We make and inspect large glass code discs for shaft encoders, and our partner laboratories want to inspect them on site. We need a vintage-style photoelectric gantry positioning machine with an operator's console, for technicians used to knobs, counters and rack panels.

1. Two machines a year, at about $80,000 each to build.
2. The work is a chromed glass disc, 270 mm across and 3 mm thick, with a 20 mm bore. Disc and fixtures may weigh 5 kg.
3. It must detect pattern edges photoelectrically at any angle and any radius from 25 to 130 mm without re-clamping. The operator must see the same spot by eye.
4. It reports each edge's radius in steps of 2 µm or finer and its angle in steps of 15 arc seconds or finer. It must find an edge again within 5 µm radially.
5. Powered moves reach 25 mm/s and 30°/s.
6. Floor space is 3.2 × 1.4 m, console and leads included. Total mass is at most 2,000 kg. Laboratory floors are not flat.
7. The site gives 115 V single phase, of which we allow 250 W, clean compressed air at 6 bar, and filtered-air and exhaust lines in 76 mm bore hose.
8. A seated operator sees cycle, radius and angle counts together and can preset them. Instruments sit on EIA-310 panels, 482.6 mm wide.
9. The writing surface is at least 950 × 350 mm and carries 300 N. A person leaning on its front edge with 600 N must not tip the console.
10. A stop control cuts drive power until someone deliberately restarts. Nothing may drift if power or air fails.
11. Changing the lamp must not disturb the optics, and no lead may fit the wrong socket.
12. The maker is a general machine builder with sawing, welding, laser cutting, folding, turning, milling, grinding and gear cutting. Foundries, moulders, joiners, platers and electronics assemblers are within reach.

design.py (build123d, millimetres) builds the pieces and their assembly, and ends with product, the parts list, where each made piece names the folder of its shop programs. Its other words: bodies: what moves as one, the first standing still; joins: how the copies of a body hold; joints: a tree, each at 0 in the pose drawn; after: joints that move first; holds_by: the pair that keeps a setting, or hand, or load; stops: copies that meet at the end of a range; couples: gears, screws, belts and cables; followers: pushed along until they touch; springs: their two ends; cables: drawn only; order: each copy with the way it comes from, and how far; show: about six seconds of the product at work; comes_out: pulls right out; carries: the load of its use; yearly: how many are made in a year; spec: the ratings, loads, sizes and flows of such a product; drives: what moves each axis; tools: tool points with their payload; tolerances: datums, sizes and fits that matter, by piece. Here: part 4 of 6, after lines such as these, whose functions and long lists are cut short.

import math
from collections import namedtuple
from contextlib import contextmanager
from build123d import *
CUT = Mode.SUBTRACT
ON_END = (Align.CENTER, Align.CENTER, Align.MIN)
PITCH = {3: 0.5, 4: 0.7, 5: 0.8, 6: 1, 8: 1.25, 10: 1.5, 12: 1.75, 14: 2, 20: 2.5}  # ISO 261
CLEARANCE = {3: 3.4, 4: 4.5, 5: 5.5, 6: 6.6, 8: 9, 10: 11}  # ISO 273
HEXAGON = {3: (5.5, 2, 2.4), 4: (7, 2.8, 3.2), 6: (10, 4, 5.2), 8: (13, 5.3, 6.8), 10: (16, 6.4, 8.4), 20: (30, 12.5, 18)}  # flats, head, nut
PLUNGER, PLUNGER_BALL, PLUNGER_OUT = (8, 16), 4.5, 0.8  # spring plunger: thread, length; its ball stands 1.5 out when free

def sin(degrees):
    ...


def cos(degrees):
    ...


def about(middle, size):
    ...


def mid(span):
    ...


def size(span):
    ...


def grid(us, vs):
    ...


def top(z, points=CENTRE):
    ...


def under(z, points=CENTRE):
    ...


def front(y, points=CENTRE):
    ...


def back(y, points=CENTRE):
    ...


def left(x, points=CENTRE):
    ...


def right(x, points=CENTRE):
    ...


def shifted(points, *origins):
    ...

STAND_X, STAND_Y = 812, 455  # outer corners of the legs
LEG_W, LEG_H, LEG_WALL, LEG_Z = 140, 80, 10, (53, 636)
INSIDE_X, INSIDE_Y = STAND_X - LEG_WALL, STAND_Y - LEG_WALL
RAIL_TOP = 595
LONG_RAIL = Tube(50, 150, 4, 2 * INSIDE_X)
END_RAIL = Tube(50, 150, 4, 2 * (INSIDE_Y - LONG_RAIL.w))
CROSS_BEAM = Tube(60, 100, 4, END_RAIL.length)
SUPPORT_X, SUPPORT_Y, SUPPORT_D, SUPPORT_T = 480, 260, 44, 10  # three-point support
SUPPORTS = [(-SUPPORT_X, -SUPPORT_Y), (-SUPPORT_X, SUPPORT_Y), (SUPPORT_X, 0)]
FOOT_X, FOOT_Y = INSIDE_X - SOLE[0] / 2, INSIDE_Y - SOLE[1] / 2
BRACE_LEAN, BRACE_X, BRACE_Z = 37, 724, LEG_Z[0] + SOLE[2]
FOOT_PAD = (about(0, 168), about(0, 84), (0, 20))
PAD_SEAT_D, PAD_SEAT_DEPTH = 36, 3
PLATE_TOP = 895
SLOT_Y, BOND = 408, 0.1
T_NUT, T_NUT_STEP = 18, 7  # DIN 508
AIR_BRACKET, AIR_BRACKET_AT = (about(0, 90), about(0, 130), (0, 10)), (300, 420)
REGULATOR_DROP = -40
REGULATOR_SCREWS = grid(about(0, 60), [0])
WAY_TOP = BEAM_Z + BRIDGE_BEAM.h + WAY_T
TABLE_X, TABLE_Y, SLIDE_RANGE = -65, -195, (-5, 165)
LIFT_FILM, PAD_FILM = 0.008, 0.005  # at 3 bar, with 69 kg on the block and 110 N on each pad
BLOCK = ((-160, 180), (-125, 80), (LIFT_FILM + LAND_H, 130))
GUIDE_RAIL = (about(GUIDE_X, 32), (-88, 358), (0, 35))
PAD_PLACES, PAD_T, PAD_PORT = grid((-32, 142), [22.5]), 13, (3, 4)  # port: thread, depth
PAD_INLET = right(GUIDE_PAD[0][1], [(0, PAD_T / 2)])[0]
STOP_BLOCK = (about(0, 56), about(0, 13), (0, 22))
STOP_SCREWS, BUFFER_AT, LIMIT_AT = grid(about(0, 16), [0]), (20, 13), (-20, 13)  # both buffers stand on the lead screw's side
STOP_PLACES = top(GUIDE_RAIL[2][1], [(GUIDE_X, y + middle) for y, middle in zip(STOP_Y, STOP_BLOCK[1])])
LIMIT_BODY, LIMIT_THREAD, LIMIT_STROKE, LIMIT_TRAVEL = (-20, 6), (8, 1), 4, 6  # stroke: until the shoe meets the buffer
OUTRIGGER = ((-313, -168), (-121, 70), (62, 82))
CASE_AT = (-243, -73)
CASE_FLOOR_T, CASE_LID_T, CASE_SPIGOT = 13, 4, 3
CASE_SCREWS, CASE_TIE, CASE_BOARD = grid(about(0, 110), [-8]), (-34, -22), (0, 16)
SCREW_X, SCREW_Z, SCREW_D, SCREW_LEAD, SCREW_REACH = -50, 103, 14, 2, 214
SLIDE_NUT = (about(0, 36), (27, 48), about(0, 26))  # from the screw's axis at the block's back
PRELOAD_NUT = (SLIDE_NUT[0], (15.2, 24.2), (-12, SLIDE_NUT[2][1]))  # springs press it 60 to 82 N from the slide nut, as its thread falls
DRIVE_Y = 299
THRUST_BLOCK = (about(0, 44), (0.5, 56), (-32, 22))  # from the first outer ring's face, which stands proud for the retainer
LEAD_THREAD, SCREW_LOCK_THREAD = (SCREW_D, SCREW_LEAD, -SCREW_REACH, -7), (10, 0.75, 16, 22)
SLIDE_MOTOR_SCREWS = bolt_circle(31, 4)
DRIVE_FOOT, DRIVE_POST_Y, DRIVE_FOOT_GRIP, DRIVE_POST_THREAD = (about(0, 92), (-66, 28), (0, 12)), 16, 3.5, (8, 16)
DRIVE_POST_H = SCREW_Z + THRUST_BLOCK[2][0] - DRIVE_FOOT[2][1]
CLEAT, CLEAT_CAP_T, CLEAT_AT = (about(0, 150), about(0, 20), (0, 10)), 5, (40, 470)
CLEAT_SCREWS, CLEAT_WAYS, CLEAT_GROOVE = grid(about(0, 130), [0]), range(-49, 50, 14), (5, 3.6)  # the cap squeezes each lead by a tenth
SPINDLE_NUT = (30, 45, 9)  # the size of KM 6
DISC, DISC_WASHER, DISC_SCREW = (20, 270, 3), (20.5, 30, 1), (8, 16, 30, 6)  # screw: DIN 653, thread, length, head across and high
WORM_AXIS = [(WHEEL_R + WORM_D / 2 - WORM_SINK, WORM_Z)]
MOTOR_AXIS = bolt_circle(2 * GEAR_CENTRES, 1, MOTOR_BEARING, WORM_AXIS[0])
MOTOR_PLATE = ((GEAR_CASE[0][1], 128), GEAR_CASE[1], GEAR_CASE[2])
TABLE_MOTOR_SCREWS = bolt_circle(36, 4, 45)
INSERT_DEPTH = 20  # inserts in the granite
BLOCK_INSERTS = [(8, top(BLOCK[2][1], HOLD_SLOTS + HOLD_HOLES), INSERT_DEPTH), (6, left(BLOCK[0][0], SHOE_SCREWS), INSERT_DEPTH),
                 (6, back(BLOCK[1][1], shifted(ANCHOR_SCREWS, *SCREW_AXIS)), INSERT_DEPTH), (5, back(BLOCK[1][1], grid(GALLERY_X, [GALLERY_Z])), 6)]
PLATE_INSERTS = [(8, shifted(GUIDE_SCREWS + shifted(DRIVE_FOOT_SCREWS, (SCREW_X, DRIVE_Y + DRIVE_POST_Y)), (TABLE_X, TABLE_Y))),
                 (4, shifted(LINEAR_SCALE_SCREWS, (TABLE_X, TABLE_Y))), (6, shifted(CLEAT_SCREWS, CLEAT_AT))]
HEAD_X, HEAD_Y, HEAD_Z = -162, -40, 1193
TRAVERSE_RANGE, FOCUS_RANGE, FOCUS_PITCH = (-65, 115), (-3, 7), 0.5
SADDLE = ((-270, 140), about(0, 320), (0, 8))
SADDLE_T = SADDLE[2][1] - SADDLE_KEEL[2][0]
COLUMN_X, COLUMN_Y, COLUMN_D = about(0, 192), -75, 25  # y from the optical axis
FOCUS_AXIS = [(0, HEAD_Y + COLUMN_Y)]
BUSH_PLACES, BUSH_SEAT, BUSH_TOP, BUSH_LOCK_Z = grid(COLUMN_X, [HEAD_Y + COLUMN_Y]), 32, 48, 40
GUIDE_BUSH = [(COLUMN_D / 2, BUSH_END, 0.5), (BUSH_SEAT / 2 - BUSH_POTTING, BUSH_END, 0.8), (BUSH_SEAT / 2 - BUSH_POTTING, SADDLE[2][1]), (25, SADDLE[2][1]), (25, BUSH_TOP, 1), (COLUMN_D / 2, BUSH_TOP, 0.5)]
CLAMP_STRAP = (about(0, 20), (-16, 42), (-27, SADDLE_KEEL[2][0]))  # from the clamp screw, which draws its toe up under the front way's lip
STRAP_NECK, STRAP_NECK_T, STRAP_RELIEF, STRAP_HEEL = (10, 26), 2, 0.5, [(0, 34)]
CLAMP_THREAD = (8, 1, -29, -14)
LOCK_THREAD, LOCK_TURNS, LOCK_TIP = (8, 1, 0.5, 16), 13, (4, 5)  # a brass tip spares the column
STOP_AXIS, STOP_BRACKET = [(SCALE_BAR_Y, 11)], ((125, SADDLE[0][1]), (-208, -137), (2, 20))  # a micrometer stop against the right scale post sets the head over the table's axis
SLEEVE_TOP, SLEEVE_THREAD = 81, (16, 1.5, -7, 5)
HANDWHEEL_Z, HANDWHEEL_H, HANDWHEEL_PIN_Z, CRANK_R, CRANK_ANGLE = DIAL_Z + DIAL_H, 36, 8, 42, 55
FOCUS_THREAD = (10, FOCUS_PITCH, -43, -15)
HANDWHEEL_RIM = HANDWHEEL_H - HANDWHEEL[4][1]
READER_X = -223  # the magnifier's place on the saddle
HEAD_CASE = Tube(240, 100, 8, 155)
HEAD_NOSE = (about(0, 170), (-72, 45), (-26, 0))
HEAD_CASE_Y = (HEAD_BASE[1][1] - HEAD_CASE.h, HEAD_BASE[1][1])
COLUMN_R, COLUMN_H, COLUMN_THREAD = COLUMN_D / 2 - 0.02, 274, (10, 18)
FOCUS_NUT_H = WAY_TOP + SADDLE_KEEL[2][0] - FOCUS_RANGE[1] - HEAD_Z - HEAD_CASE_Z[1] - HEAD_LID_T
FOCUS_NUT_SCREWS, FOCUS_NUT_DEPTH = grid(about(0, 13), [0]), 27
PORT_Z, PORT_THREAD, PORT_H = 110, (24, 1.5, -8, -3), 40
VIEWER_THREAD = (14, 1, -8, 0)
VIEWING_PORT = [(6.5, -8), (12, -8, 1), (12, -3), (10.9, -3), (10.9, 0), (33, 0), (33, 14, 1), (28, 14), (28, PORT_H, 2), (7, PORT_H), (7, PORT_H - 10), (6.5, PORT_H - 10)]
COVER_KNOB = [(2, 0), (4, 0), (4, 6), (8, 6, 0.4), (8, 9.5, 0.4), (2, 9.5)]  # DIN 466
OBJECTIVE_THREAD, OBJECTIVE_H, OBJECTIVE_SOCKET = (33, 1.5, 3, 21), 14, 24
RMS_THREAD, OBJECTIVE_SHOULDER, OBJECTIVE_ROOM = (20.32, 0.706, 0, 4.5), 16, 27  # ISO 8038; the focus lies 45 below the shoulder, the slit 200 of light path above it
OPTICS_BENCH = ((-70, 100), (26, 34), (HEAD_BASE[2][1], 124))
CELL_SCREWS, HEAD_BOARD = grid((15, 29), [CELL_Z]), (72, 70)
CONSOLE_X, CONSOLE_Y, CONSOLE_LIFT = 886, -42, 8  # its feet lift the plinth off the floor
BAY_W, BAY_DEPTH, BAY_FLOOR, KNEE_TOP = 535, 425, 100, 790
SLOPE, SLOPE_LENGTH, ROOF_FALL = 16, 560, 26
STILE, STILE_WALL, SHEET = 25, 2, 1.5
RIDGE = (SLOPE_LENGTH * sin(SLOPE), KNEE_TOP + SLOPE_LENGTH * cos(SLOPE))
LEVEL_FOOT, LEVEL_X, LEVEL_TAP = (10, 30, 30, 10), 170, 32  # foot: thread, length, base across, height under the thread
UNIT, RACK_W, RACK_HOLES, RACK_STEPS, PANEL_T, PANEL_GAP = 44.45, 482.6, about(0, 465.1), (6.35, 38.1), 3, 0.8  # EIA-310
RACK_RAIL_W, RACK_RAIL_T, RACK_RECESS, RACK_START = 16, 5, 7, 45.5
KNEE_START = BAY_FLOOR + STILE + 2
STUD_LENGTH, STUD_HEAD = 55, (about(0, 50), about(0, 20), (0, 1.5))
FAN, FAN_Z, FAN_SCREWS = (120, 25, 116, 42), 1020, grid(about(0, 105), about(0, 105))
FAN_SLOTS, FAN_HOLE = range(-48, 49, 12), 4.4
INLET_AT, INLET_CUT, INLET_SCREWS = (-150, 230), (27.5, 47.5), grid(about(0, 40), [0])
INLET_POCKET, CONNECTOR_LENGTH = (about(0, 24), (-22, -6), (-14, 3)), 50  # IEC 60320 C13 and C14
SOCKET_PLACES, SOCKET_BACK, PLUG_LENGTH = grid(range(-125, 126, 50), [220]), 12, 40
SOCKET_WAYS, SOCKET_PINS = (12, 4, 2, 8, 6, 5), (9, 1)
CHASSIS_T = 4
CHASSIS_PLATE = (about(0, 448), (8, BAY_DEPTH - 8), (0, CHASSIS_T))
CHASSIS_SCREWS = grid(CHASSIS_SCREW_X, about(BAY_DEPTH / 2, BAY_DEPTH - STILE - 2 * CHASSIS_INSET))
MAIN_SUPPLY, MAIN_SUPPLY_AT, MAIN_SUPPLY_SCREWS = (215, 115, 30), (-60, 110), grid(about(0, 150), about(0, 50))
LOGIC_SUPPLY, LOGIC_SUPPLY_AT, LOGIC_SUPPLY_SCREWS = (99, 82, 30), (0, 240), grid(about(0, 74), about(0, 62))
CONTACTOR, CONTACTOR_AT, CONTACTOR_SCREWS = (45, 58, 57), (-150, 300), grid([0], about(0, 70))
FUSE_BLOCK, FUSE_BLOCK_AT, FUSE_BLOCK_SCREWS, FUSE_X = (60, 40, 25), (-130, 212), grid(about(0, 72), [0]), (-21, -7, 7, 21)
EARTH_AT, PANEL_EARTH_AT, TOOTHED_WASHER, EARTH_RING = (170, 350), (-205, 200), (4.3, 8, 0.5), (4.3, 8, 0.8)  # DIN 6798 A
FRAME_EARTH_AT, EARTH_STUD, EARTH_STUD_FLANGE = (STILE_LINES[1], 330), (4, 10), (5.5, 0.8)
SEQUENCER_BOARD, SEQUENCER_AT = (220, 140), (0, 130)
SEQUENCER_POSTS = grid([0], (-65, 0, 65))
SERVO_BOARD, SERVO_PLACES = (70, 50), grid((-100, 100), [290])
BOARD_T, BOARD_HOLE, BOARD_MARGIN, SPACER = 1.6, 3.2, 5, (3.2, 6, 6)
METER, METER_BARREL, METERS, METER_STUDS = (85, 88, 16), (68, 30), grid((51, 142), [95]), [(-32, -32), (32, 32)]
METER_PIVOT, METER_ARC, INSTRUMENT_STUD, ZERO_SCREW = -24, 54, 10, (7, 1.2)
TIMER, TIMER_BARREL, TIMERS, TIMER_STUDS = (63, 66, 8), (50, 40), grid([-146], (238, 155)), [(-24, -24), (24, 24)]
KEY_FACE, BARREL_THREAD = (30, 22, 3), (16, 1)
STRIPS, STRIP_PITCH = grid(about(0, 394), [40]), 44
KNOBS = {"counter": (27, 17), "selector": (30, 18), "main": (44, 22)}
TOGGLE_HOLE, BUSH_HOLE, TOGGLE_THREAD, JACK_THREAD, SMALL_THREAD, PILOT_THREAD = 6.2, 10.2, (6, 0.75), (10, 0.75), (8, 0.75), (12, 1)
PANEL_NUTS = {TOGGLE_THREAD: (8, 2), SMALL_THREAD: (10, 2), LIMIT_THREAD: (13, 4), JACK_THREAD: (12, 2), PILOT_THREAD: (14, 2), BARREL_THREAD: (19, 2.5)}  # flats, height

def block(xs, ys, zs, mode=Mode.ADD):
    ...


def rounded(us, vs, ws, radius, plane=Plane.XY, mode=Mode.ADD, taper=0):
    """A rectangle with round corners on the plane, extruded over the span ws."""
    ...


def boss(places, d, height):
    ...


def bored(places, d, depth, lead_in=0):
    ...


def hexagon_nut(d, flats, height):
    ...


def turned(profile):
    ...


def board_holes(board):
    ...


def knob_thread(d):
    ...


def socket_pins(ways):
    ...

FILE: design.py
def make_power_chassis():
    with BuildPart() as power_chassis:
        rounded(*CHASSIS_PLATE, 3)
        bored(top(CHASSIS_T, CHASSIS_SCREWS), CLEARANCE[5], CHASSIS_T)
        bored(top(CHASSIS_T, shifted(MAIN_SUPPLY_SCREWS, MAIN_SUPPLY_AT)), CLEARANCE[4], CHASSIS_T)
        bored(top(CHASSIS_T, shifted(LOGIC_SUPPLY_SCREWS, LOGIC_SUPPLY_AT)), CLEARANCE[3], CHASSIS_T)
        bored(top(CHASSIS_T, shifted(CONTACTOR_SCREWS, CONTACTOR_AT) + shifted(FUSE_BLOCK_SCREWS, FUSE_BLOCK_AT) + [EARTH_AT]), 4, CHASSIS_T)
    return power_chassis.part


def make_servo_chassis():
    with BuildPart() as servo_chassis:
        rounded(*CHASSIS_PLATE, 3)
        bored(top(CHASSIS_T, CHASSIS_SCREWS), CLEARANCE[5], CHASSIS_T)
        bored(top(CHASSIS_T, shifted(board_holes(SEQUENCER_BOARD) + SEQUENCER_POSTS, SEQUENCER_AT) + shifted(board_holes(SERVO_BOARD), *SERVO_PLACES)), 3, CHASSIS_T)
    return servo_chassis.part


def make_fan():
    with BuildPart() as fan:
        side, depth, bore, hub = FAN
        rounded(about(0, side), about(0, side), (0, depth), 6)
        bored(top(depth), bore, depth)
        bored(top(depth, FAN_SCREWS), FAN_HOLE, depth)
        boss(top(0), hub, depth - 2)
        with PolarLocations(0, 2, 45, 180):
            Box(bore + 2, 4, 3, align=ON_END)
        with Locations((0, 0, 14)), PolarLocations(37, 7):
            Box(36, 22, 1.2, rotation=(35, 0, 0))
    return fan.part


def make_mains_inlet():
    with BuildPart() as inlet:
        rounded(about(0, 31), about(0, 51.5), (0, 3), 2)
        rounded(about(0, 50), about(0, 12), (0, 3), 5)
        rounded(about(0, INLET_CUT[0] - 0.5), about(0, INLET_CUT[1] - 0.5), (-30, 0), 2)
        block(*INLET_POCKET, CUT)
        block(about(0, 18), (9, 20), (3, 8.5))
        bored(top(3, INLET_SCREWS), CLEARANCE[3], 3)
    return inlet.part


def make_cord_plug():
    with BuildPart() as plug:
        xs, ys, zs = INLET_POCKET
        rounded(about(0, size(xs) + 0.06), ys, zs, 2)
        rounded(about(0, size(xs) + 3), about(mid(ys), size(ys) + 4), (zs[1], 32), 4)
        boss(top(0, [(0, mid(ys))]), 11, CONNECTOR_LENGTH)
    return plug.part


def make_machine_socket(ways):
    with BuildPart() as socket:
        turned([(0, -SOCKET_BACK), (5, -SOCKET_BACK), (5, -7.5), (8, -7.5), (8, -2.5), (9.5, -2.5), (9.5, 0), (8, 0), (8, 12, 0.4), (6.6, 12), (6.6, 1), (0, 1)])
        boss(top(1, socket_pins(ways)), SOCKET_PINS[1], 7)
    return socket.part


def make_barrel_nut():
    with BuildPart() as nut:
        hexagon_nut(BARREL_THREAD[0], *PANEL_NUTS[BARREL_THREAD])
    return nut.part


def make_machine_plug(ways):
    with BuildPart() as plug:
        turned([(0, 2), (6.45, 2), (6.45, 12), (8, 12), (8, 6), (9.5, 6), (9.5, 16), (8.5, 16), (8.5, 30), (5.5, 33), (5.5, PLUG_LENGTH), (0, PLUG_LENGTH)])
        bored(under(2, socket_pins(ways)), SOCKET_PINS[1] + 0.1, 7)
    return plug.part

# ================================================================ Materials, finishes and bought units
S235, DC01, C45, ALLOY_STEEL, FREE_STEEL = "mild steel S235", "steel DC01", "steel C45", "alloy steel 42CrMo4", "free-cutting steel 11SMnPb30"
STAINLESS, FREE_STAINLESS, BRASS, BRONZE, ACETAL = "stainless steel 304", "stainless steel 303", "brass C360", "phosphor bronze", "acetal (POM)"
ALUMINIUM, SHEET_ALUMINIUM, EXTRUSION = "aluminium 6061-T6", "aluminium 5052-H32", "aluminium 6063-T6"
STAND, DARK, PALE, WHITE, BLACK = "#707174 paint", "#323335 paint", "#a2a3a4 paint", "#ecece8 paint", "#131314 paint"
CONSOLE_GREY, CONSOLE_PALE, HEAD_PAINT = "#7c7d80 paint", "#b4b5b4 paint", "#1c1c1e paint"
BRIGHT, BLACKENED, BLACK_ANODISED, GRANITE, DUCT_CLOTH = "stainless steel", "blackened steel", "black anodised", "#2c2c2e stone", "#29292b fabric"
SLIDE_MOTOR_UNIT = "planetary DC servo gear motor 36 mm, 5:1, 24 V 2 A, 1100 rpm, 0.3 N m, with tachometer"
TABLE_MOTOR_UNIT = "flat DC servo motor 68 mm, 24 V 1.6 A, 2000 rpm, 0.15 N m, 0.25 N m peak, with tachometer"
LINEAR_ENCODER_UNIT = "optical linear encoder, glass scale in a dust cover, 200 mm, 1 um, square waves and reference mark, 5 V 0.1 A"
ANGLE_ENCODER_UNIT = "glass angle encoder ring 140 x 100, rim centred to its 32768 lines and index"
ANGLE_READER_UNIT = "optical angle encoder reading head, differential sine, cosine and index, 5 V 0.1 A"
LIMIT_SWITCH_UNIT = "plunger limit switch M8 x 1, normally closed, 24 V 0.5 A"
TAPER_BEARING_UNIT, THRUST_BEARING_UNIT = "taper roller bearing 32006, 30 x 55 x 17", "axial ball bearing 51100: bore 10, outside 24, height 9"
ROTARY_SWITCH_UNIT, POTENTIOMETER_UNIT = "rotary wafer switch, 12 ways with detents, 0.5 A, M10 bush, 6 mm shaft", "wirewound potentiometer 10k, 2 W, M10 bush, 6 mm shaft"
SCALE_LAMP_UNIT = "hooded scale lamp 24 V 1 W, M4 stud"
MICROMETER_UNIT = "micrometer head 25 mm, 0.5 pitch, plain stem 10 x 15, long spindle"
METER_UNIT, TIMER_UNIT = "moving-coil panel meter 85 x 88, 1 mA", "panel hour meter 63 x 66, 24 V 0.5 W"


def made(material, finish, *threads):
    return {"material": material, "finish": finish, **({"threads": list(threads)} if threads else {})}


def bought(name, finish, material, grams, threads=(), **more):
    return {"bought": name, "grams": grams, **made(material, finish, *threads), **more}


def male(d, pitch, start, end):
    return {"male": True, "d": d, "pitch": pitch, "from": [0, 0, start], "to": [0, 0, end]}


def knob(kind, grams):
    d = KNOBS[kind][0]
    return bought(f"fluted instrument knob {d} mm for a 6 mm shaft, brass insert", "black plastic", "bakelite", grams, [female(3, *knob_thread(d), d / 2 - 3)])


def panel_nut(thread, grams):
    (d, pitch), (flats, height) = thread, PANEL_NUTS[thread]
    return bought(f"thin panel nut M{d}x{pitch}, hexagon {flats}, {height} thick, brass", "nickel", "brass", grams, [female(d, Pos(0, 0, height), height, pitch)])


def stud(at):
    return {"male": True, "d": 3, "pitch": PITCH[3], "from": [*at, 0], "to": [*at, -INSTRUMENT_STUD]}


def female(d, mouth, depth, pitch=None):
    return {"male": False, "d": d, "pitch": pitch or PITCH[d], "from": point(mouth), "to": point(mouth, 0, 0, -depth)}


def point(place, x=0, y=0, z=0):
    return [round(v, 4) + 0 for v in (place * Pos(x, y, z)).position]


def heading(place, way=(0, 0, 1)):
    return [round(v, 6) + 0 for v in (place * Pos(*way)).position - place.position]


PIECES = {
    "Leg": made(S235, STAND),
    "Long rail": made(S235, STAND),
    "End rail": made(S235, STAND),
    "Cross beam": made(S235, STAND),
    "Knee brace": made(S235, STAND),
    "Sole plate": made(S235, STAND),
    "Support pad": made(S235, STAND),
    "Foot pad": made(S235, DARK),
    "Surface plate": bought("black granite surface plate 1720 x 1010 x 290, four ledges, grade A, grooved, with bonded inserts", GRANITE, "granite", 1280000, [female(d, at, INSERT_DEPTH) for d, points in PLATE_INSERTS for at in top(0, points)]),
    "T-slot bar": made(ALUMINIUM, "aluminium"),
    "T-nut": bought("T-slot nut DIN 508 M10 x 12", "blackened steel", "steel", 19, [female(10, Pos(0, 0, T_NUT_STEP), 2 * T_NUT_STEP)]),
    "Frame strut": made(S235, DARK),
    "Frame head rail": made(S235, DARK),
    "Frame foot rail": made(S235, DARK),
    "Frame post": made(S235, DARK),
    "Foot plate": made(S235, DARK),
    "Gusset": made(S235, DARK),
    "Frame cap": made(S235, DARK),
    "Bridge seat": made(S235, DARK),
    "Bridge pad": made(S235, DARK),
    "Bridge beam": made(S235, DARK),
    "Beam cap": made(S235, DARK),
    "Front way": made(S235, "ground steel"),
    "Rear way": made(S235, "ground steel"),
    "Foot washer": bought("large washer ISO 7093 M10", "zinc steel", "steel", 12),
    "Scale post": made(FREE_STEEL, BLACKENED),
    "Scale bar": made(ALUMINIUM, "#55565a anodised"),
    "Radius scale": made(STAINLESS, BRIGHT),
    "Carriage block": bought("black granite air-bearing block 340 x 205 x 130, relieved to four lapped lands, drilled, with bonded inserts", "#232325 stone", "granite", 26000, [female(d, at, depth) for d, places, depth in BLOCK_INSERTS for at in places]),
    "Block plate": made(SHEET_ALUMINIUM, WHITE),
    "Lift orifice": made(BRASS, "brass"),
    "Orifice jewel": bought("sapphire orifice jewel, bore 0.08, outside 2, thick 1", "clear", "sapphire", 0.012),
    "Air fitting": bought("push-in pneumatic fitting M5, 4 mm tube, straight, 10 bar", "nickel", "brass", 7, [male(5, 0.8, -4, 0)]),
    "Air distributor": bought("push-in air distributor, one inlet, seven outlets, swivelling on an M4 stud, 10 bar", "nickel", "brass", 28, [male(4, 0.7, -7, 0)]),
    "Pressure switch": bought("miniature pressure switch, closes over 2.5 bar, 24 V 0.5 A, 4 mm push-in, M4 stud", "nickel", "brass", 25, [male(4, 0.7, -7, 0)]),
    "Guide rail": made(C45, "ground steel"),
    "Guide shoe": made(ALUMINIUM, BLACK_ANODISED),
    "Guide pad": bought("porous carbon air pad 25 x 50 x 13, 110 N at a 5 um film, ball seat, M3 port", BLACK_ANODISED, "aluminium", 38, [female(PAD_PORT[0], PAD_INLET, PAD_PORT[1])]),
    "Pad barb": bought("barbed pneumatic fitting M3 with seal, for 3.2 mm tube, 8 bar", "nickel", "brass", 0.6, [male(3, 0.5, -3, 0)]),
    "Pad screw": bought("ball-ended thrust screw M5 x 12, hexagon socket, with locking patch", "blackened steel", "steel", 1.4, [male(5, 0.8, 2.5, 9.5)]),
    "Stop block": made(ALUMINIUM, BLACK_ANODISED),
    "Buffer": bought("rubber stop buffer 12 x 10 with M4 stud", "black rubber", "rubber", 3, [male(4, 0.7, -10, 0)]),
    "Limit switch": bought(LIMIT_SWITCH_UNIT, "nickel", "brass", 8, [male(*LIMIT_THREAD, *LIMIT_BODY)]),
    "Limit plunger": bought(LIMIT_SWITCH_UNIT, "steel", "steel", 0.6),
    "Limit nut": panel_nut(LIMIT_THREAD, 3.3),
    "Linear encoder scale": bought(LINEAR_ENCODER_UNIT, BLACK_ANODISED, "aluminium", 290),
    "Linear encoder reader": bought(LINEAR_ENCODER_UNIT, BLACK_ANODISED, "aluminium", 80),
    "Outrigger": made(ALUMINIUM, BLACK_ANODISED),
    "Apron": made(SHEET_ALUMINIUM, PALE),
    "Amplifier floor": made(ALUMINIUM, BLACK_ANODISED, female(6, Pos(*CASE_TIE, CASE_FLOOR_T + CASE_SPIGOT), CASE_FLOOR_T + CASE_SPIGOT)),
    "Amplifier case": made(EXTRUSION, PALE),
    "Amplifier lid": made(ALUMINIUM, PALE),
    "Tie post": made(ALUMINIUM, "aluminium", male(6, 1, -10, -2)),
    "Lid screw": bought("knurled thumb screw M6 x 16, with collar, head 24 x 15", "stainless steel", "stainless steel 303", 28, [male(6, 1, -16, 0)]),
    "Case grommet": bought("rubber grommet for a 12 mm hole, 12 x 8, 3 mm panel", "black rubber", "rubber", 1, flexible=True),
    "Flexure anchor": made(ALUMINIUM, BLACK_ANODISED),
    "Nut flexure": made("spring steel", "steel"),
    "Slide nut": made(BRONZE, "bronze", female(SCREW_D, back(SLIDE_NUT[1][1])[0], size(SLIDE_NUT[1]))),
    "Preload nut": made(BRONZE, "bronze", female(SCREW_D, back(PRELOAD_NUT[1][1])[0], size(PRELOAD_NUT[1]))),
    "Shoulder screw": bought("socket shoulder screw M3, shoulder 4 x 12", "blackened steel", "steel", 2.3, [male(3, 0.5, -6, 0)]),
    "Nut spring": bought("compression spring, wire 0.9, outside 6, free length 20.5, 5.3 N/mm", "steel", "spring steel", 0.9),
    "Lead screw": made(ALLOY_STEEL, "steel", male(*LEAD_THREAD), male(*SCREW_LOCK_THREAD)),
    "Screw bearing inner": {"bought": "BEARING 6000"},
    "Screw bearing outer": {"bought": "BEARING 6000"},
    "Bearing shim": made(STAINLESS, BRIGHT),
    "Bearing spacer": made("spring steel", "ground steel"),
    "Screw lock nut": bought("slotted round nut M10 x 0.75, 14 across, with locking patch", "steel", "steel", 2, [female(10, Pos(0, 0, 4), 4, 0.75)]),
    "Thrust block": made(ALUMINIUM, BLACK_ANODISED, female(10, under(THRUST_BLOCK[2][0], [(0, DRIVE_POST_Y)])[0], 14)),
    "Bearing retainer": made(STAINLESS, BRIGHT),
    "Drive post": made(FREE_STEEL, BLACKENED, male(10, 1.5, DRIVE_POST_H + 3, DRIVE_POST_H + 11)),
    "Drive foot": made(S235, DARK),
    "Motor flange": made(ALUMINIUM, BLACK_ANODISED),
    "Coupling": bought("helical beam coupling 18 x 25, bores 8 and 8, clamp hubs", "aluminium", "aluminium", 13),
    "Slide motor": bought(SLIDE_MOTOR_UNIT, "black paint", "steel", 340, [female(3, at, 7) for at in top(0, SLIDE_MOTOR_SCREWS)]),
    "Slide motor shaft": bought(SLIDE_MOTOR_UNIT, "steel", "steel", 12),
    "Cable cleat": made(ACETAL, "black plastic"),
    "Cleat cap": made(S235, DARK),
    "Air bracket": made(S235, STAND),
    "Air regulator": bought("air filter-regulator G1/8, 0 to 8 bar, 5 um element, with gauge", "grey paint", "aluminium", 320),
    "Table housing": made("cast iron", PALE),
    "Housing plug": bought("screw plug M10 x 1 with collar, hexagon socket", "zinc steel", "steel", 8, [male(10, 1, -8, 0)]),
    "Grease nipple": bought("grease nipple M10 x 1, straight", "zinc steel", "steel", 6, [male(10, 1, -5.5, 0)]),
    "Drain nipple": bought("grease relief nipple M10 x 1, straight", "blackened steel", "steel", 6, [male(10, 1, -5.5, 0)]),
    "Air valve": bought("toggle air valve 3/2, 4 mm tube, swivelling on an M8 stud", "nickel", "brass", 30, [male(8, 1.25, -8, 0)]),
    "Spindle bearing cup": bought(TAPER_BEARING_UNIT, "ground steel", "bearing steel 100Cr6", 56),
    "Spindle bearing cone": bought(TAPER_BEARING_UNIT, "ground steel", "bearing steel 100Cr6", 114),
    "Cup spacer": made(C45, "steel"),
    "Spindle nut": bought("self-locking bearing nut M30 x 1.5 with friction ring, four slots for a socket", "steel", "steel", 55, [female(30, Pos(0, 0, SPINDLE_NUT[2]), SPINDLE_NUT[2], 1.5)]),
    "Spindle": made(ALLOY_STEEL, "steel"),
    "Worm wheel": made(BRONZE, "bronze"),
    "Angle encoder ring": bought(ANGLE_ENCODER_UNIT, "clear", "glass", 57),
    "Angle encoder reader": bought(ANGLE_READER_UNIT, BLACK_ANODISED, "aluminium", 50),
    "Grease shield": made(ALUMINIUM, "aluminium"),
    "Hub felt": bought("felt sealing ring 60 x 78 x 7.5", "#d8d4c8 fabric", "felt", 5, flexible=True),
    "Platen": made(C45, "chrome"),
    "Table top": made(ALUMINIUM, "polished aluminium"),
    "Centre arbor": made(FREE_STAINLESS, BRIGHT),
    "Work disc": bought("chromed glass encoder disc blank 270 x 3", "chrome", "glass", 430, prop=True),
    "Disc washer": bought("flat rubber washer 20.5 x 30 x 1", "black rubber", "rubber", 0.5),
    "Disc screw": bought("low knurled thumb screw DIN 653 M8 x 16", "stainless steel", "stainless steel 303", 39, [male(DISC_SCREW[0], PITCH[8], -DISC_SCREW[1], 0)]),
    "Worm block": made("cast iron", PALE),
    "Worm": made(ALLOY_STEEL, "steel"),
    "Worm bearing inner": {"bought": "BEARING 6002"},
    "Worm bearing outer": {"bought": "BEARING 6002"},
    "Worm spring": bought("compression spring, wire 3, outside 31.6, free length 32, 15 N/mm", "steel", "spring steel", 19),
    "Spring plunger": bought("spring plunger M8 x 16 with ball, 18 to 31 N over 1.5, slotted at both ends, with locking patch", "blackened steel", "steel", 4, [male(PLUNGER[0], PITCH[8], PLUNGER_OUT, PLUNGER_OUT + PLUNGER[1])]),
    "Worm cap": made(SHEET_ALUMINIUM, PALE),
    "Gear case": made(ALUMINIUM, BLACK_ANODISED),
    "Motor plate": made(ALUMINIUM, BLACK_ANODISED),
    "Spur gear": made(BRONZE, "bronze"),
    "Pinion": made(ALLOY_STEEL, "steel"),
    "Table motor": bought(TABLE_MOTOR_UNIT, "black paint", "steel", 720, [female(3, at, 7) for at in top(0, TABLE_MOTOR_SCREWS)]),
    "Table motor shaft": bought(TABLE_MOTOR_UNIT, "steel", "steel", 8),
    "Saddle": made("cast iron", DARK, female(16, top(SADDLE[2][1], FOCUS_AXIS)[0], SADDLE_T, 1.5)),
    "Saddle keeper": made(S235, BLACKENED),
    "Clamp strap": made(C45, BLACKENED, female(CLAMP_THREAD[0], Pos(0, 0, CLAMP_STRAP[2][1] - STRAP_RELIEF), size(CLAMP_STRAP[2]) - STRAP_RELIEF, CLAMP_THREAD[1])),
    "Clamp screw": made(FREE_STEEL, BLACKENED, male(*CLAMP_THREAD)),
    "Stop bracket": made(ALUMINIUM, BLACK_ANODISED),
    "Micrometer sleeve": bought(MICROMETER_UNIT, "chrome", "steel", 25),
    "Micrometer thimble": bought(MICROMETER_UNIT, "chrome", "steel", 43),
    "Guide bush": made(BRONZE, "#2a2a2c paint", female(LOCK_THREAD[0], front(-GUIDE_BUSH[3][0], [(0, BUSH_LOCK_Z)])[0], GUIDE_BUSH[3][0] - COLUMN_D / 2, LOCK_THREAD[1])),
    "Lock screw": made(FREE_STEEL, BLACKENED, male(*LOCK_THREAD)),
    "Lock tip": made(BRASS, "brass"),
    "Focus sleeve": made(BRONZE, "#2a2a2c paint", male(*SLEEVE_THREAD)),
    "Thrust bearing seat": bought(THRUST_BEARING_UNIT, "ground steel", "bearing steel 100Cr6", 12),
    "Thrust bearing washer": bought(THRUST_BEARING_UNIT, "ground steel", "bearing steel 100Cr6", 8),
    "Focus screw": made(FREE_STEEL, "steel", male(*FOCUS_THREAD)),
    "Focus collar": made(FREE_STAINLESS, BRIGHT),
    "Handwheel": made(ALUMINIUM, BLACK_ANODISED, female(6, Pos(CRANK_R, 0, HANDWHEEL_H), HANDWHEEL_RIM)),
    "Focus pin": bought("hardened dowel pin 4 m6 x 20, steel, ISO 8734", "ground steel", "bearing steel 100Cr6", 2),
    "Crank handle": made(FREE_STEEL, BLACKENED, male(6, 1, -9, -2)),
    "Magnifier stand": made(ALUMINIUM, BLACK_ANODISED),
    "Index block": made(ALUMINIUM, "aluminium"),
    "Rod post": made(FREE_STEEL, BLACKENED),
    "Magnifier rod": made(ALLOY_STEEL, BLACKENED),
    "Magnifier frame": made(ALUMINIUM, BLACK_ANODISED),
    "Magnifier lens": bought("rectangular reading lens 55 x 45 with hairline", "clear", "glass", 24),
    "Scale lamp hood": bought(SCALE_LAMP_UNIT, "white paint", "aluminium", 8, [male(4, 0.7, -6, 0)]),
    "Scale lamp holder": bought(SCALE_LAMP_UNIT, "black plastic", "bakelite", 12),
    "Head base": made(ALUMINIUM, BLACK_ANODISED, female(OBJECTIVE_THREAD[0], under(HEAD_NOSE[2][0])[0], OBJECTIVE_SOCKET, OBJECTIVE_THREAD[1])),
    "Head case": made(EXTRUSION, HEAD_PAINT, female(24, front(HEAD_CASE_Y[0], [(0, PORT_Z)])[0], HEAD_CASE.wall, 1.5)),
    "Head cover": made(SHEET_ALUMINIUM, HEAD_PAINT),
    "Cover rod": made(FREE_STAINLESS, BRIGHT, male(4, 0.7, -12, -2)),
    "Cover knob": bought("knurled thumb nut DIN 466 M4", "blackened steel", "steel", 7, [female(4, Pos(0, 0, COVER_KNOB[-1][1]), COVER_KNOB[-1][1])]),
    "Head lid": made(SHEET_ALUMINIUM, HEAD_PAINT),
    "Duct spigot": made(ALUMINIUM, HEAD_PAINT),
    "Head post": made(ALUMINIUM, BLACK_ANODISED),
    "Column block": made(ALUMINIUM, "aluminium"),
    "Guide column": made(FREE_STAINLESS, BRIGHT),
    "Column circlip": bought("external circlip DIN 471, 25 x 1.2", "blackened steel", "spring steel", 2, flexible=True),
    "Focus nut": made(BRONZE, "bronze", female(10, Pos(0, 0, FOCUS_NUT_H), FOCUS_NUT_DEPTH, FOCUS_PITCH)),
    "Viewing port": made(ALUMINIUM, "#3c3c3e anodised", male(*PORT_THREAD), female(VIEWER_THREAD[0], Pos(0, 0, PORT_H), PORT_H - VIEWING_PORT[-1][1], VIEWER_THREAD[1])),
    "Port eyepiece": bought("viewing microscope with crosshair eyepiece, tube 12 x 65, working distance 20, M14 x 1", "aluminium", "aluminium", 20, [male(*VIEWER_THREAD)]),
    "Front boss": made(ALUMINIUM, "#3c3c3e anodised"),
    "Objective barrel": made(ALUMINIUM, BLACK_ANODISED, male(*OBJECTIVE_THREAD), female(RMS_THREAD[0], under(OBJECTIVE_SHOULDER)[0], OBJECTIVE_THREAD[3] - OBJECTIVE_SHOULDER, RMS_THREAD[1])),
    "Objective lens": bought("achromatic microscope objective 10x / 0.21 for reflected light, 210 tube, working distance 20, RMS thread", "chrome", "brass", 70, [male(*RMS_THREAD)]),
    "Optics bench": made(ALUMINIUM, BLACK_ANODISED),
    "Lamp spacer": bought("aluminium round spacer M3 x 15, plain, outside 6", "aluminium", "aluminium", 0.8),
    "Lamp socket": bought("ceramic lamp socket GY6.35, 250 V 10 A", "white ceramic", "ceramic", 8),
    "Lamp": bought("quartz halogen lamp GY6.35, 24 V 50 W", "clear", "glass", 3),
    "Condenser mount": made(ALUMINIUM, BLACK_ANODISED),
    "Condenser lens": bought("singlet lens 20 mm, plano-convex, f 25 mm, glass", "clear", "glass", 3.5),
    "Slit": bought("precision air slit 0.1 x 3 in a 16 mm disc", "blackened steel", "stainless steel", 0.8),
    "Mirror oscillator": bought("resonant mirror on a coil-driven elastic arm, 24 V 1 W, M6 stud", "nickel", "steel", 25, [male(6, 1, -7, 0)]),
    "Oscillator nut": {"bought": "ISO4035 M6"},
    "Mirror block": made(ALUMINIUM, BLACK_ANODISED),
    "Fixed mirror": bought("front-surface mirror 12 x 12 x 2", "chrome", "glass", 0.7),
    "Photocell holder": made(ALUMINIUM, BLACK_ANODISED),
    "Beam splitter": bought("beam splitter cube 10 mm, 50:50, coated", "clear", "glass", 2.5),
    "Photocell lens": bought("singlet lens 6 mm, plano-convex, f 10 mm, glass", "clear", "glass", 0.1),
    "Photocell": bought("silicon photodiode in a 6 mm can", "nickel", "steel", 1),
    "Cable gland": bought("brass cable gland M12 x 1.5 for 3 to 6.5 mm cable", "blackened steel", "brass", 12, [male(12, 1.5, -7, 0)]),
    "Airflow switch": bought("vane airflow switch M12 x 1.5, 24 V 1 A", "black plastic", "PA6", 8, [male(12, 1.5, -8, 0)]),
    "Upper duct": bought("wire-ribbed neoprene fabric duct hose, 76 bore, 1.2 m", DUCT_CLOTH, "fabric", 480, flexible=True),
    "Lower duct": bought("wire-ribbed neoprene fabric duct hose, 76 bore, 1.1 m", DUCT_CLOTH, "fabric", 440, flexible=True),
    "Hose clamp": bought("worm-drive hose clip 70 to 90", "#3a3a3c steel", "stainless steel 304", 25, flexible=True),
    "Front stile": made(S235, BLACK),
    "Slope stile": made(S235, CONSOLE_GREY),
    "Roof stile": made(S235, CONSOLE_GREY),
    "Rear stile": made(S235, CONSOLE_GREY),
    "Floor stile": made(S235, BLACK),
    "Bay tie": made(S235, CONSOLE_GREY),
    "Floor tie": made(S235, BLACK),
    "Desk tie": made(S235, BLACK),
    "Bay sill": made(S235, CONSOLE_GREY),
    "Kick rail": made(S235, BLACK),
    "Plinth runner": made(S235, BLACK),
    "Plinth bar": made(S235, BLACK),
    "Levelling post": made(S235, BLACK),
    "Levelling foot": bought("levelling foot M10 x 30, hexagon 16, steel base 30", "zinc steel", "steel", 55, [male(LEVEL_FOOT[0], PITCH[10], -LEVEL_FOOT[1], 0)]),
    "Earth stud": bought("weld stud ISO 13918 PT M4 x 10, copper-plated", "copper", "mild steel S235", 1.1, [male(4, 0.7, EARTH_STUD_FLANGE[1], EARTH_STUD[1])]),
    "Rack strip": made(S235, CONSOLE_GREY),
    "Knee strip": made(S235, BLACK),
    "Left end panel": made(DC01, CONSOLE_PALE),
    "Right end panel": made(DC01, CONSOLE_PALE),
    "Panel stud": bought("plate-head weld screw M6 x 55, head 50 x 20", "steel", "mild steel S235", 23, [male(6, 1, STUD_HEAD[2][1], STUD_LENGTH)]),
    "Stud spacer": bought("steel spacer 12 x 6.4 x 17", "zinc steel", "steel", 11),
    "Crush sleeve": made(FREE_STEEL, BLACKENED),
    "Roof panel": made(DC01, CONSOLE_PALE),
    "Socket panel": made(DC01, CONSOLE_PALE),
    "Fan panel": made(DC01, CONSOLE_PALE),
    "Knee panel": made(SHEET_ALUMINIUM, "#77787a paint"),
    "Knee filler": made(SHEET_ALUMINIUM, "#77787a paint"),
    "Filler panel": made(SHEET_ALUMINIUM, WHITE),
    "Name plate": made(SHEET_ALUMINIUM, "#4a4a4c paint"),
    "Desk front rail": made(S235, BLACK),
    "Desk back rail": made(S235, BLACK),
    "Desk arm": made(S235, BLACK),
    "Desk top": made("plywood", "ash"),
    "Counter panel": made(SHEET_ALUMINIUM, WHITE),
    "Counter bezel": made(SHEET_ALUMINIUM, "aluminium"),
    "Readout filter": made("acrylic", "#1c0e0c plastic"),
    "Counter handle": made(STAINLESS, "polished stainless steel"),
    "Panel handle": made(STAINLESS, "polished stainless steel"),
    "Card cage": made(SHEET_ALUMINIUM, "aluminium"),
    "Card guide": made(ACETAL, "white plastic"),
    "Edge connector block": bought("wire-wrap card edge connector block, six keyed slots of 7 ways at 3.96", "#1f3d2b plastic", "PBT-GF30", 110),
    "Cage grommet": bought("rubber grommet for a 12 mm hole, 12 x 8, 1.5 mm panel", "black rubber", "rubber", 0.9, flexible=True),
    "Decade card": made("FR4", "green"),
    "Sequencer board": made("FR4", "green"),
    "Servo board": made("FR4", "green"),
    "Photocell board": made("FR4", "green"),
    "Encoder board": made("FR4", "green"),
    "Switch board": made("FR4", "green"),
    "Board spacer": bought("aluminium spacer 6 x 3.2 x 6", "aluminium", "aluminium", 0.3),
    "Meter panel": made(SHEET_ALUMINIUM, WHITE),
    "Control panel": made(SHEET_ALUMINIUM, WHITE),
    "Meter case": bought(METER_UNIT, "black plastic", "bakelite", 190, [stud(at) for at in METER_STUDS]),
    "Meter dial": bought(METER_UNIT, "white plastic", "acrylic", 12),
    "Hour meter case": bought(TIMER_UNIT, "#e4e4e2 paint", "steel", 170, [stud(at) for at in TIMER_STUDS]),
    "Hour meter register": bought(TIMER_UNIT, "black plastic", "ABS", 1),
    "Rotary switch": bought(ROTARY_SWITCH_UNIT, "zinc steel", "steel", 22, [male(*JACK_THREAD, 0, 7)]),
    "Rotary switch shaft": bought(ROTARY_SWITCH_UNIT, "zinc steel", "steel", 6),
    "Lamp potentiometer": bought(POTENTIOMETER_UNIT, "zinc steel", "steel", 29, [male(*JACK_THREAD, 0, 7)]),
    "Potentiometer shaft": bought(POTENTIOMETER_UNIT, "zinc steel", "steel", 6),
    "Bush nut": panel_nut(JACK_THREAD, 0.8),
    "Button nut": panel_nut(SMALL_THREAD, 0.6),
    "Pilot nut": panel_nut(PILOT_THREAD, 1),
    "Counter knob": knob("counter", 9),
    "Selector knob": knob("selector", 12),
    "Main knob": knob("main", 32),
    "Toggle switch": bought("miniature bat-handle switch, M6 bush, 125 V 3 A", "#8a8a8c steel", "steel", 5, [male(*TOGGLE_THREAD, -PANEL_T, 5)]),
    "Toggle nut": panel_nut(TOGGLE_THREAD, 0.5),
    "Coaxial socket": bought("BNC panel socket, M10 x 0.75", "nickel", "brass", 8, [male(*JACK_THREAD, -7, 0)]),
    "Reset button": bought("miniature panel push button, M8 x 0.75, 24 V 0.5 A", "nickel", "brass", 5, [male(*SMALL_THREAD, -10, 0)]),
    "Pin jack": bought("2 mm panel test jack, M8 x 0.75", "black plastic", "PA6", 1.5, [male(*SMALL_THREAD, -10, 0)]),
    "Pilot lamp": bought("pilot lamp 24 V 0.5 W, M12 x 1, dark red jewel", "#2a0d0b plastic", "PC", 6, [male(*PILOT_THREAD, -16, 0)]),
    "Lit key": bought("illuminated push button 30 x 22, M16 barrel, 24 V 3 A", "#c9c9c6 plastic", "PC", 14, [male(*BARREL_THREAD, -28, 0)]),
    "Stop button": bought("latching illuminated stop button 30 x 22, M16 barrel, normally closed, 24 V 3 A", "#c9c9c6 plastic", "PC", 14, [male(*BARREL_THREAD, -28, 0)]),
    "Terminal strip": bought("barrier terminal strip, 4 ways, 250 V 10 A, M3 inserts", "black plastic", "bakelite", 16, [female(3, at, 7) for at in under(0, grid([0], about(0, STRIP_PITCH)))]),
    "Main supply": bought("enclosed power supply 24 V 200 W, 8.8 A, 215 x 115 x 30", "aluminium", "aluminium", 660, [female(4, at, 6) for at in under(0, MAIN_SUPPLY_SCREWS)]),
    "Logic supply": bought("enclosed power supply 5 V 50 W, 10 A, 99 x 82 x 30", "aluminium", "aluminium", 230, [female(3, at, 4) for at in under(0, LOGIC_SUPPLY_SCREWS)]),
    "Contactor": bought("miniature contactor, coil 24 V DC 3 W, three contacts 9 A and an auxiliary one", "dark grey plastic", "PA6-GF30", 180),
    "Fuse block": bought("blade fuse block, four separate circuits, 32 V, with fuses of 4 A, 4 A, 4 A and 2 A", "black plastic", "PA6", 60),
    "Earth tag": bought("ring terminal M4, bare", "tin", "copper", 0.7),
    "Toothed washer": bought("toothed lock washer DIN 6798 A 4.3", "zinc steel", "spring steel", 0.12),
    "Power chassis": made(SHEET_ALUMINIUM, "aluminium"),
    "Servo chassis": made(SHEET_ALUMINIUM, "aluminium"),
    "Fan": bought("axial fan 120 x 120 x 25, 24 V 4 W, 135 m3/h", "black plastic", "PBT-GF30", 170),
    "Mains inlet": bought("flanged mains inlet C14 with two-pole switch and fuse, 250 V 10 A", "black plastic", "PA6", 30),
    "Cord plug": bought("mains cord's moulded C13 plug with strain relief, 250 V 10 A", "black plastic", "PVC", 30),
    **{f"Machine socket {ways}-way": bought(f"circular panel socket, {ways} pins, keyway {SOCKET_WAYS.index(ways) + 1} of 6, 125 V 5 A, M16 x 1", "nickel", "zinc", 12, [male(*BARREL_THREAD, 0, 12)]) for ways in SOCKET_WAYS},
    "Barrel nut": panel_nut(BARREL_THREAD, 2.4),
    **{f"Machine plug {ways}-way": bought(f"circular cable plug, {ways} ways, keyway {SOCKET_WAYS.index(ways) + 1} of 6, 5 A, M16 x 1 coupling ring", "nickel", "zinc", 24, [female(BARREL_THREAD[0], Pos(0, 0, 12), 6, BARREL_THREAD[1])])
       for ways in SOCKET_WAYS},
    "Button screw M10x30": {"bought": "ISO7380 M10x30"},
    "Cap screw M3x6": {"bought": "ISO4762 M3x6"},
    "Cap screw M3x8": {"bought": "ISO4762 M3x8"},
    "Cap screw M4x8": {"bought": "ISO4762 M4x8"},
    "Cap screw M4x12": {"bought": "ISO4762 M4x12"},
    "Cap screw M4x16": {"bought": "ISO4762 M4x16"},
    "Cap screw M4x20": {"bought": "ISO4762 M4x20"},
    "Cap screw M4x35": {"bought": "ISO4762 M4x35"},
    "Cap screw M6x8": {"bought": "ISO4762 M6x8"},
    "Cap screw M6x20": {"bought": "ISO4762 M6x20"},
    "Cap screw M6x25": {"bought": "ISO4762 M6x25"},
    "Cap screw M6x40": {"bought": "ISO4762 M6x40"},
    "Cap screw M6x60": {"bought": "ISO4762 M6x60"},
    "Cap screw M8x16": {"bought": "ISO4762 M8x16"},
    "Cap screw M8x35": {"bought": "ISO4762 M8x35"},
    "Cap screw M10x160": {"bought": "ISO4762 M10x160"},
    "Dowel pin 3x20": {"bought": "ISO2338 3x20"},
    "Dowel pin 6x18": {"bought": "ISO2338 6x18"},
    "Hexagon bolt M8x25": {"bought": "ISO4017 M8x25"},
    "Hexagon bolt M10x20": {"bought": "ISO4017 M10x20"},
    "Hexagon bolt M20x45": {"bought": "ISO4017 M20x45"},
    "Nut M3": {"bought": "ISO4032 M3"},
    "Nut M4": {"bought": "ISO4032 M4"},
    "Nut M6": {"bought": "ISO4032 M6"},
    "Nut M20": {"bought": "ISO4032 M20"},
    "Pan screw M3x8": {"bought": "ISO7045 M3x8"},
    "Pan screw M3x12": {"bought": "ISO7045 M3x12"},
    "Pan screw M3x30": {"bought": "ISO7045 M3x30"},
    "Pan screw M5x10": {"bought": "ISO7045 M5x10"},
    "Set screw M3x5": {"bought": "ISO4026 M3x5"},
    "Set screw M4x6": {"bought": "ISO4026 M4x6"},
    "Set screw M6x6": {"bought": "ISO4026 M6x6"},
    "Tapping screw 4.2x13": {"bought": "TAPPING 4.2x13"},
    "Tapping screw 4.2x16": {"bought": "TAPPING 4.2x16"},
}

# ================================================================ Places and order of assembly
UP, DOWN, FRONT, BACK, LEFT, RIGHT = (0, 0, 1), (0, 0, -1), (0, -1, 0), (0, 1, 0), (-1, 0, 0), (1, 0, 0)
HERE = [Location()]
PLACES, BODIES, JOINS, KNOB_JOINTS, BENCHES = {}, {"frame": []}, [], [], [[]]


class Station:
    """A frame of reference on one body; what is put on it gets its place, its body and its step in the order of assembly."""

    def __init__(self, frame, body="frame"):
        self.frame, self.body = frame, body

    def at(self, place=Location(), body=None):
        return Station(self.frame * place, body or self.body)

    def copy(self, piece, place):
        PLACES.setdefault(piece, []).append(self.frame * place)
        name = f"{piece}-{len(PLACES[piece])}"
        BODIES.setdefault(self.body, []).append(name)
        return name

    def moves(self, *path):
        return {"path": [heading(self.frame, move) for move in path]}

    def put(self, piece, places=HERE, way=None, travel=150, step=None, **joins):
        """Each copy comes as step says, or from way, or else along its own z; joins name the copies that it is joined to."""
        names, steps = [], {}
        for place in places if isinstance(places, list) else [places]:
            names.append(self.copy(piece, place))
            steps.setdefault(tuple(heading(self.frame, way) if way else heading(self.frame * place)), []).append(names[-1])
            JOINS.extend([names[-1], other, kind] for kind, others in joins.items() for other in others)
        BENCHES[-1].extend({"put": some, **(step or {"from": list(side), "travel": travel})} for side, some in steps.items())
        return names

    def unit(self, fixed, place, moving, body=None, offset=Location(), way=None, travel=150, **joins):
        """A bought unit of two parts, put in one step."""
        name, = self.put(fixed, place, way, travel, **joins)
        BENCHES[-1][-1]["put"].append(self.at(body=body).copy(moving, place * offset))
        return [name], BENCHES[-1][-1]["put"][1:]

    @contextmanager
    def group(self, name, way=UP, travel=400, step=None):
        BENCHES.append([])
        yield
        steps = BENCHES.pop()
        BENCHES[-1] += [{"group": name, "steps": steps}, {"put": ["@" + name], **(step or {"from": heading(self.frame, way), "travel": travel})}]

    def via(self, x, y, z, way=None):
        return [self.body, point(self.frame, x, y, z), way and heading(self.frame, Vector(way).normalized())]


def laid(start, along, across=UP):
    return Plane(start, x_dir=along, z_dir=across).location


def join(kind, these, those):
    JOINS.extend([a, b, kind] for a in these for b in those)


def mount_board(station, piece, holes):
    station.put("Board spacer", top(0, holes))
    station.put(piece, top(SPACER[2]))
    station.put("Pan screw M3x12", top(SPACER[2] + BOARD_T, holes))


floor = Station(Location())
granite = floor.at(Pos(0, 0, PLATE_TOP))
track = granite.at(Pos(TABLE_X, TABLE_Y))
carriage = track.at(body="carriage")
drive = track.at(Pos(SCREW_X, DRIVE_Y, SCREW_Z))
rotary = carriage.at(Pos(0, 0, BLOCK[2][1]))
table = rotary.at(body="table")
amplifier = carriage.at(Pos(*CASE_AT, OUTRIGGER[2][1]))
saddle = floor.at(Pos(HEAD_X, 0, WAY_TOP), "saddle")
reader = saddle.at(Pos(READER_X, 0))
head = floor.at(Pos(HEAD_X, HEAD_Y, HEAD_Z), "head")
amplifier_board = amplifier.at(Pos(*CASE_BOARD, CASE_FLOOR_T + CASE_SPIGOT))
head_board = head.at(front(OPTICS_BENCH[1][0], [HEAD_BOARD])[0] * Rot(0, 0, -90))
console = floor.at(Pos(CONSOLE_X, CONSOLE_Y, CONSOLE_LIFT))
bays = [console.at(Pos(x, 0)) for x in about(BAY_W, BAY_W)]
SLOPE_FACE = laid((0, 0, KNEE_TOP), RIGHT, (0, -cos(SLOPE), sin(SLOPE)))
ROOF_FACE = laid((0, *RIDGE), RIGHT, (0, sin(ROOF_FALL), cos(ROOF_FALL)))
racks = [bay.at(SLOPE_FACE * Pos(0, RACK_START, -RACK_RECESS)) for bay in bays]
knees = [bay.at(front(RACK_RECESS, [(0, KNEE_START)])[0]) for bay in bays]
rears = [bay.at(back(BAY_DEPTH)[0]) for bay in bays]
chassis = [bay.at(Pos(0, 0, BAY_FLOOR + STILE)) for bay in bays]
counters = [racks[0].at(Pos(0, units * UNIT)) for units in (2, 5, 8)]
meter_panel, control_panel = racks[1].at(Pos(0, 7 * UNIT)), racks[1]
regulator = floor.at(back(INSIDE_Y + AIR_BRACKET[2][1], [AIR_BRACKET_AT])[0] * Pos(0, REGULATOR_DROP))

WORM_PLACE = right(0, WORM_AXIS)[0]
MOTOR_PLACE = left(MOTOR_PLATE[0][1], MOTOR_AXIS)[0]
FOCUS_LOCK_PLACE = front(HEAD_Y + COLUMN_Y - COLUMN_R, [(COLUMN_X[0], BUSH_LOCK_Z)])[0]
MICROMETER_PLACE = right(STOP_BRACKET[0][0], STOP_AXIS)[0]
BUFFER_PLACES, LIMIT_PLACES = ([STOP_PLACES[0] * back(STOP_BLOCK[1][1], [at])[0], STOP_PLACES[1] * front(STOP_BLOCK[1][0], [at])[0]] for at in (BUFFER_AT, LIMIT_AT))
PAD_FACES = [face * Rot(0, 0, turn) for face, turn in zip(left(GUIDE_RAIL[0][0] - PAD_FILM, PAD_PLACES) + right(GUIDE_RAIL[0][1] + PAD_FILM, PAD_PLACES), (180, 0, 0, 180))]


def build_stand():
    """MIG-welded stand on four levelling screws; the granite lies on three pads."""
    rail_y, rail_z, corners = INSIDE_Y - LONG_RAIL.w / 2, RAIL_TOP - LONG_RAIL.h / 2, grid((-1, 1), (-1, 1))
    feet = [(sx * FOOT_X, sy * FOOT_Y) for sx, sy in corners]
    pads = floor.put("Foot pad", top(0, feet))
    with floor.group("stand", travel=800):
        rails = {sy: floor.put("Long rail", Pos(-INSIDE_X, sy * rail_y, rail_z)) for sy in (-1, 1)}
        both = rails[-1] + rails[1]
        beams = {x: floor.put("Cross beam", laid((x, -END_RAIL.length / 2, RAIL_TOP - CROSS_BEAM.h / 2), BACK), weld=both) for x in (-SUPPORT_X, SUPPORT_X)}
        ends = {sx: floor.put("End rail", laid((sx * (INSIDE_X - END_RAIL.w / 2), -END_RAIL.length / 2, rail_z), BACK), travel=200, weld=both) for sx in (-1, 1)}
        supports = [floor.put("Support pad", Pos(x, y, RAIL_TOP), weld=beams[x])[0] for x, y in SUPPORTS]
        for sx, sy in corners:
            leg = floor.put("Leg", laid((sx * STAND_X, sy * STAND_Y, mid(LEG_Z)), (-sx, 0, 0), (0, 0, sx * sy)), (sx, 0, 0), weld=rails[sy] + ends[sx])
            brace = floor.put("Knee brace", laid((sx * BRACE_X, sy * rail_y, BRACE_Z), (-sx * sin(BRACE_LEAN), 0, cos(BRACE_LEAN)), (0, sx, 0)), DOWN, 500, weld=rails[sy])
            floor.put("Sole plate", Pos(sx * FOOT_X, sy * FOOT_Y, LEG_Z[0]), DOWN, weld=leg + brace)
        floor.put("Air bracket", back(INSIDE_Y, [AIR_BRACKET_AT]), weld=rails[1])
        floor.put("Nut M20", under(LEG_Z[0], feet))
        for foot, pad in zip(feet, pads):
            floor.put("Hexagon bolt M20x45", under(FOOT_PAD[2][1] - PAD_SEAT_DEPTH + HEXAGON[20][1], [foot]), rests=[pad])
    regulator.put("Air regulator")
    regulator.put("Pan screw M5x10", top(3, REGULATOR_SCREWS))
    plate = granite.put("Surface plate", travel=400, rests=supports)
    for place in top(0, grid([0], (-SLOT_Y, SLOT_Y))):
        granite.put("T-slot bar", place, glue=plate)
    granite.put("Cable cleat", Pos(*CLEAT_AT))
    granite.put("Cleat cap", Pos(*CLEAT_AT, CLEAT[2][1]))  # it is tightened last, when the leads lie under it
    granite.put("Cap screw M6x25", top(CLEAT[2][1] + CLEAT_CAP_T, shifted(CLEAT_SCREWS, CLEAT_AT)))
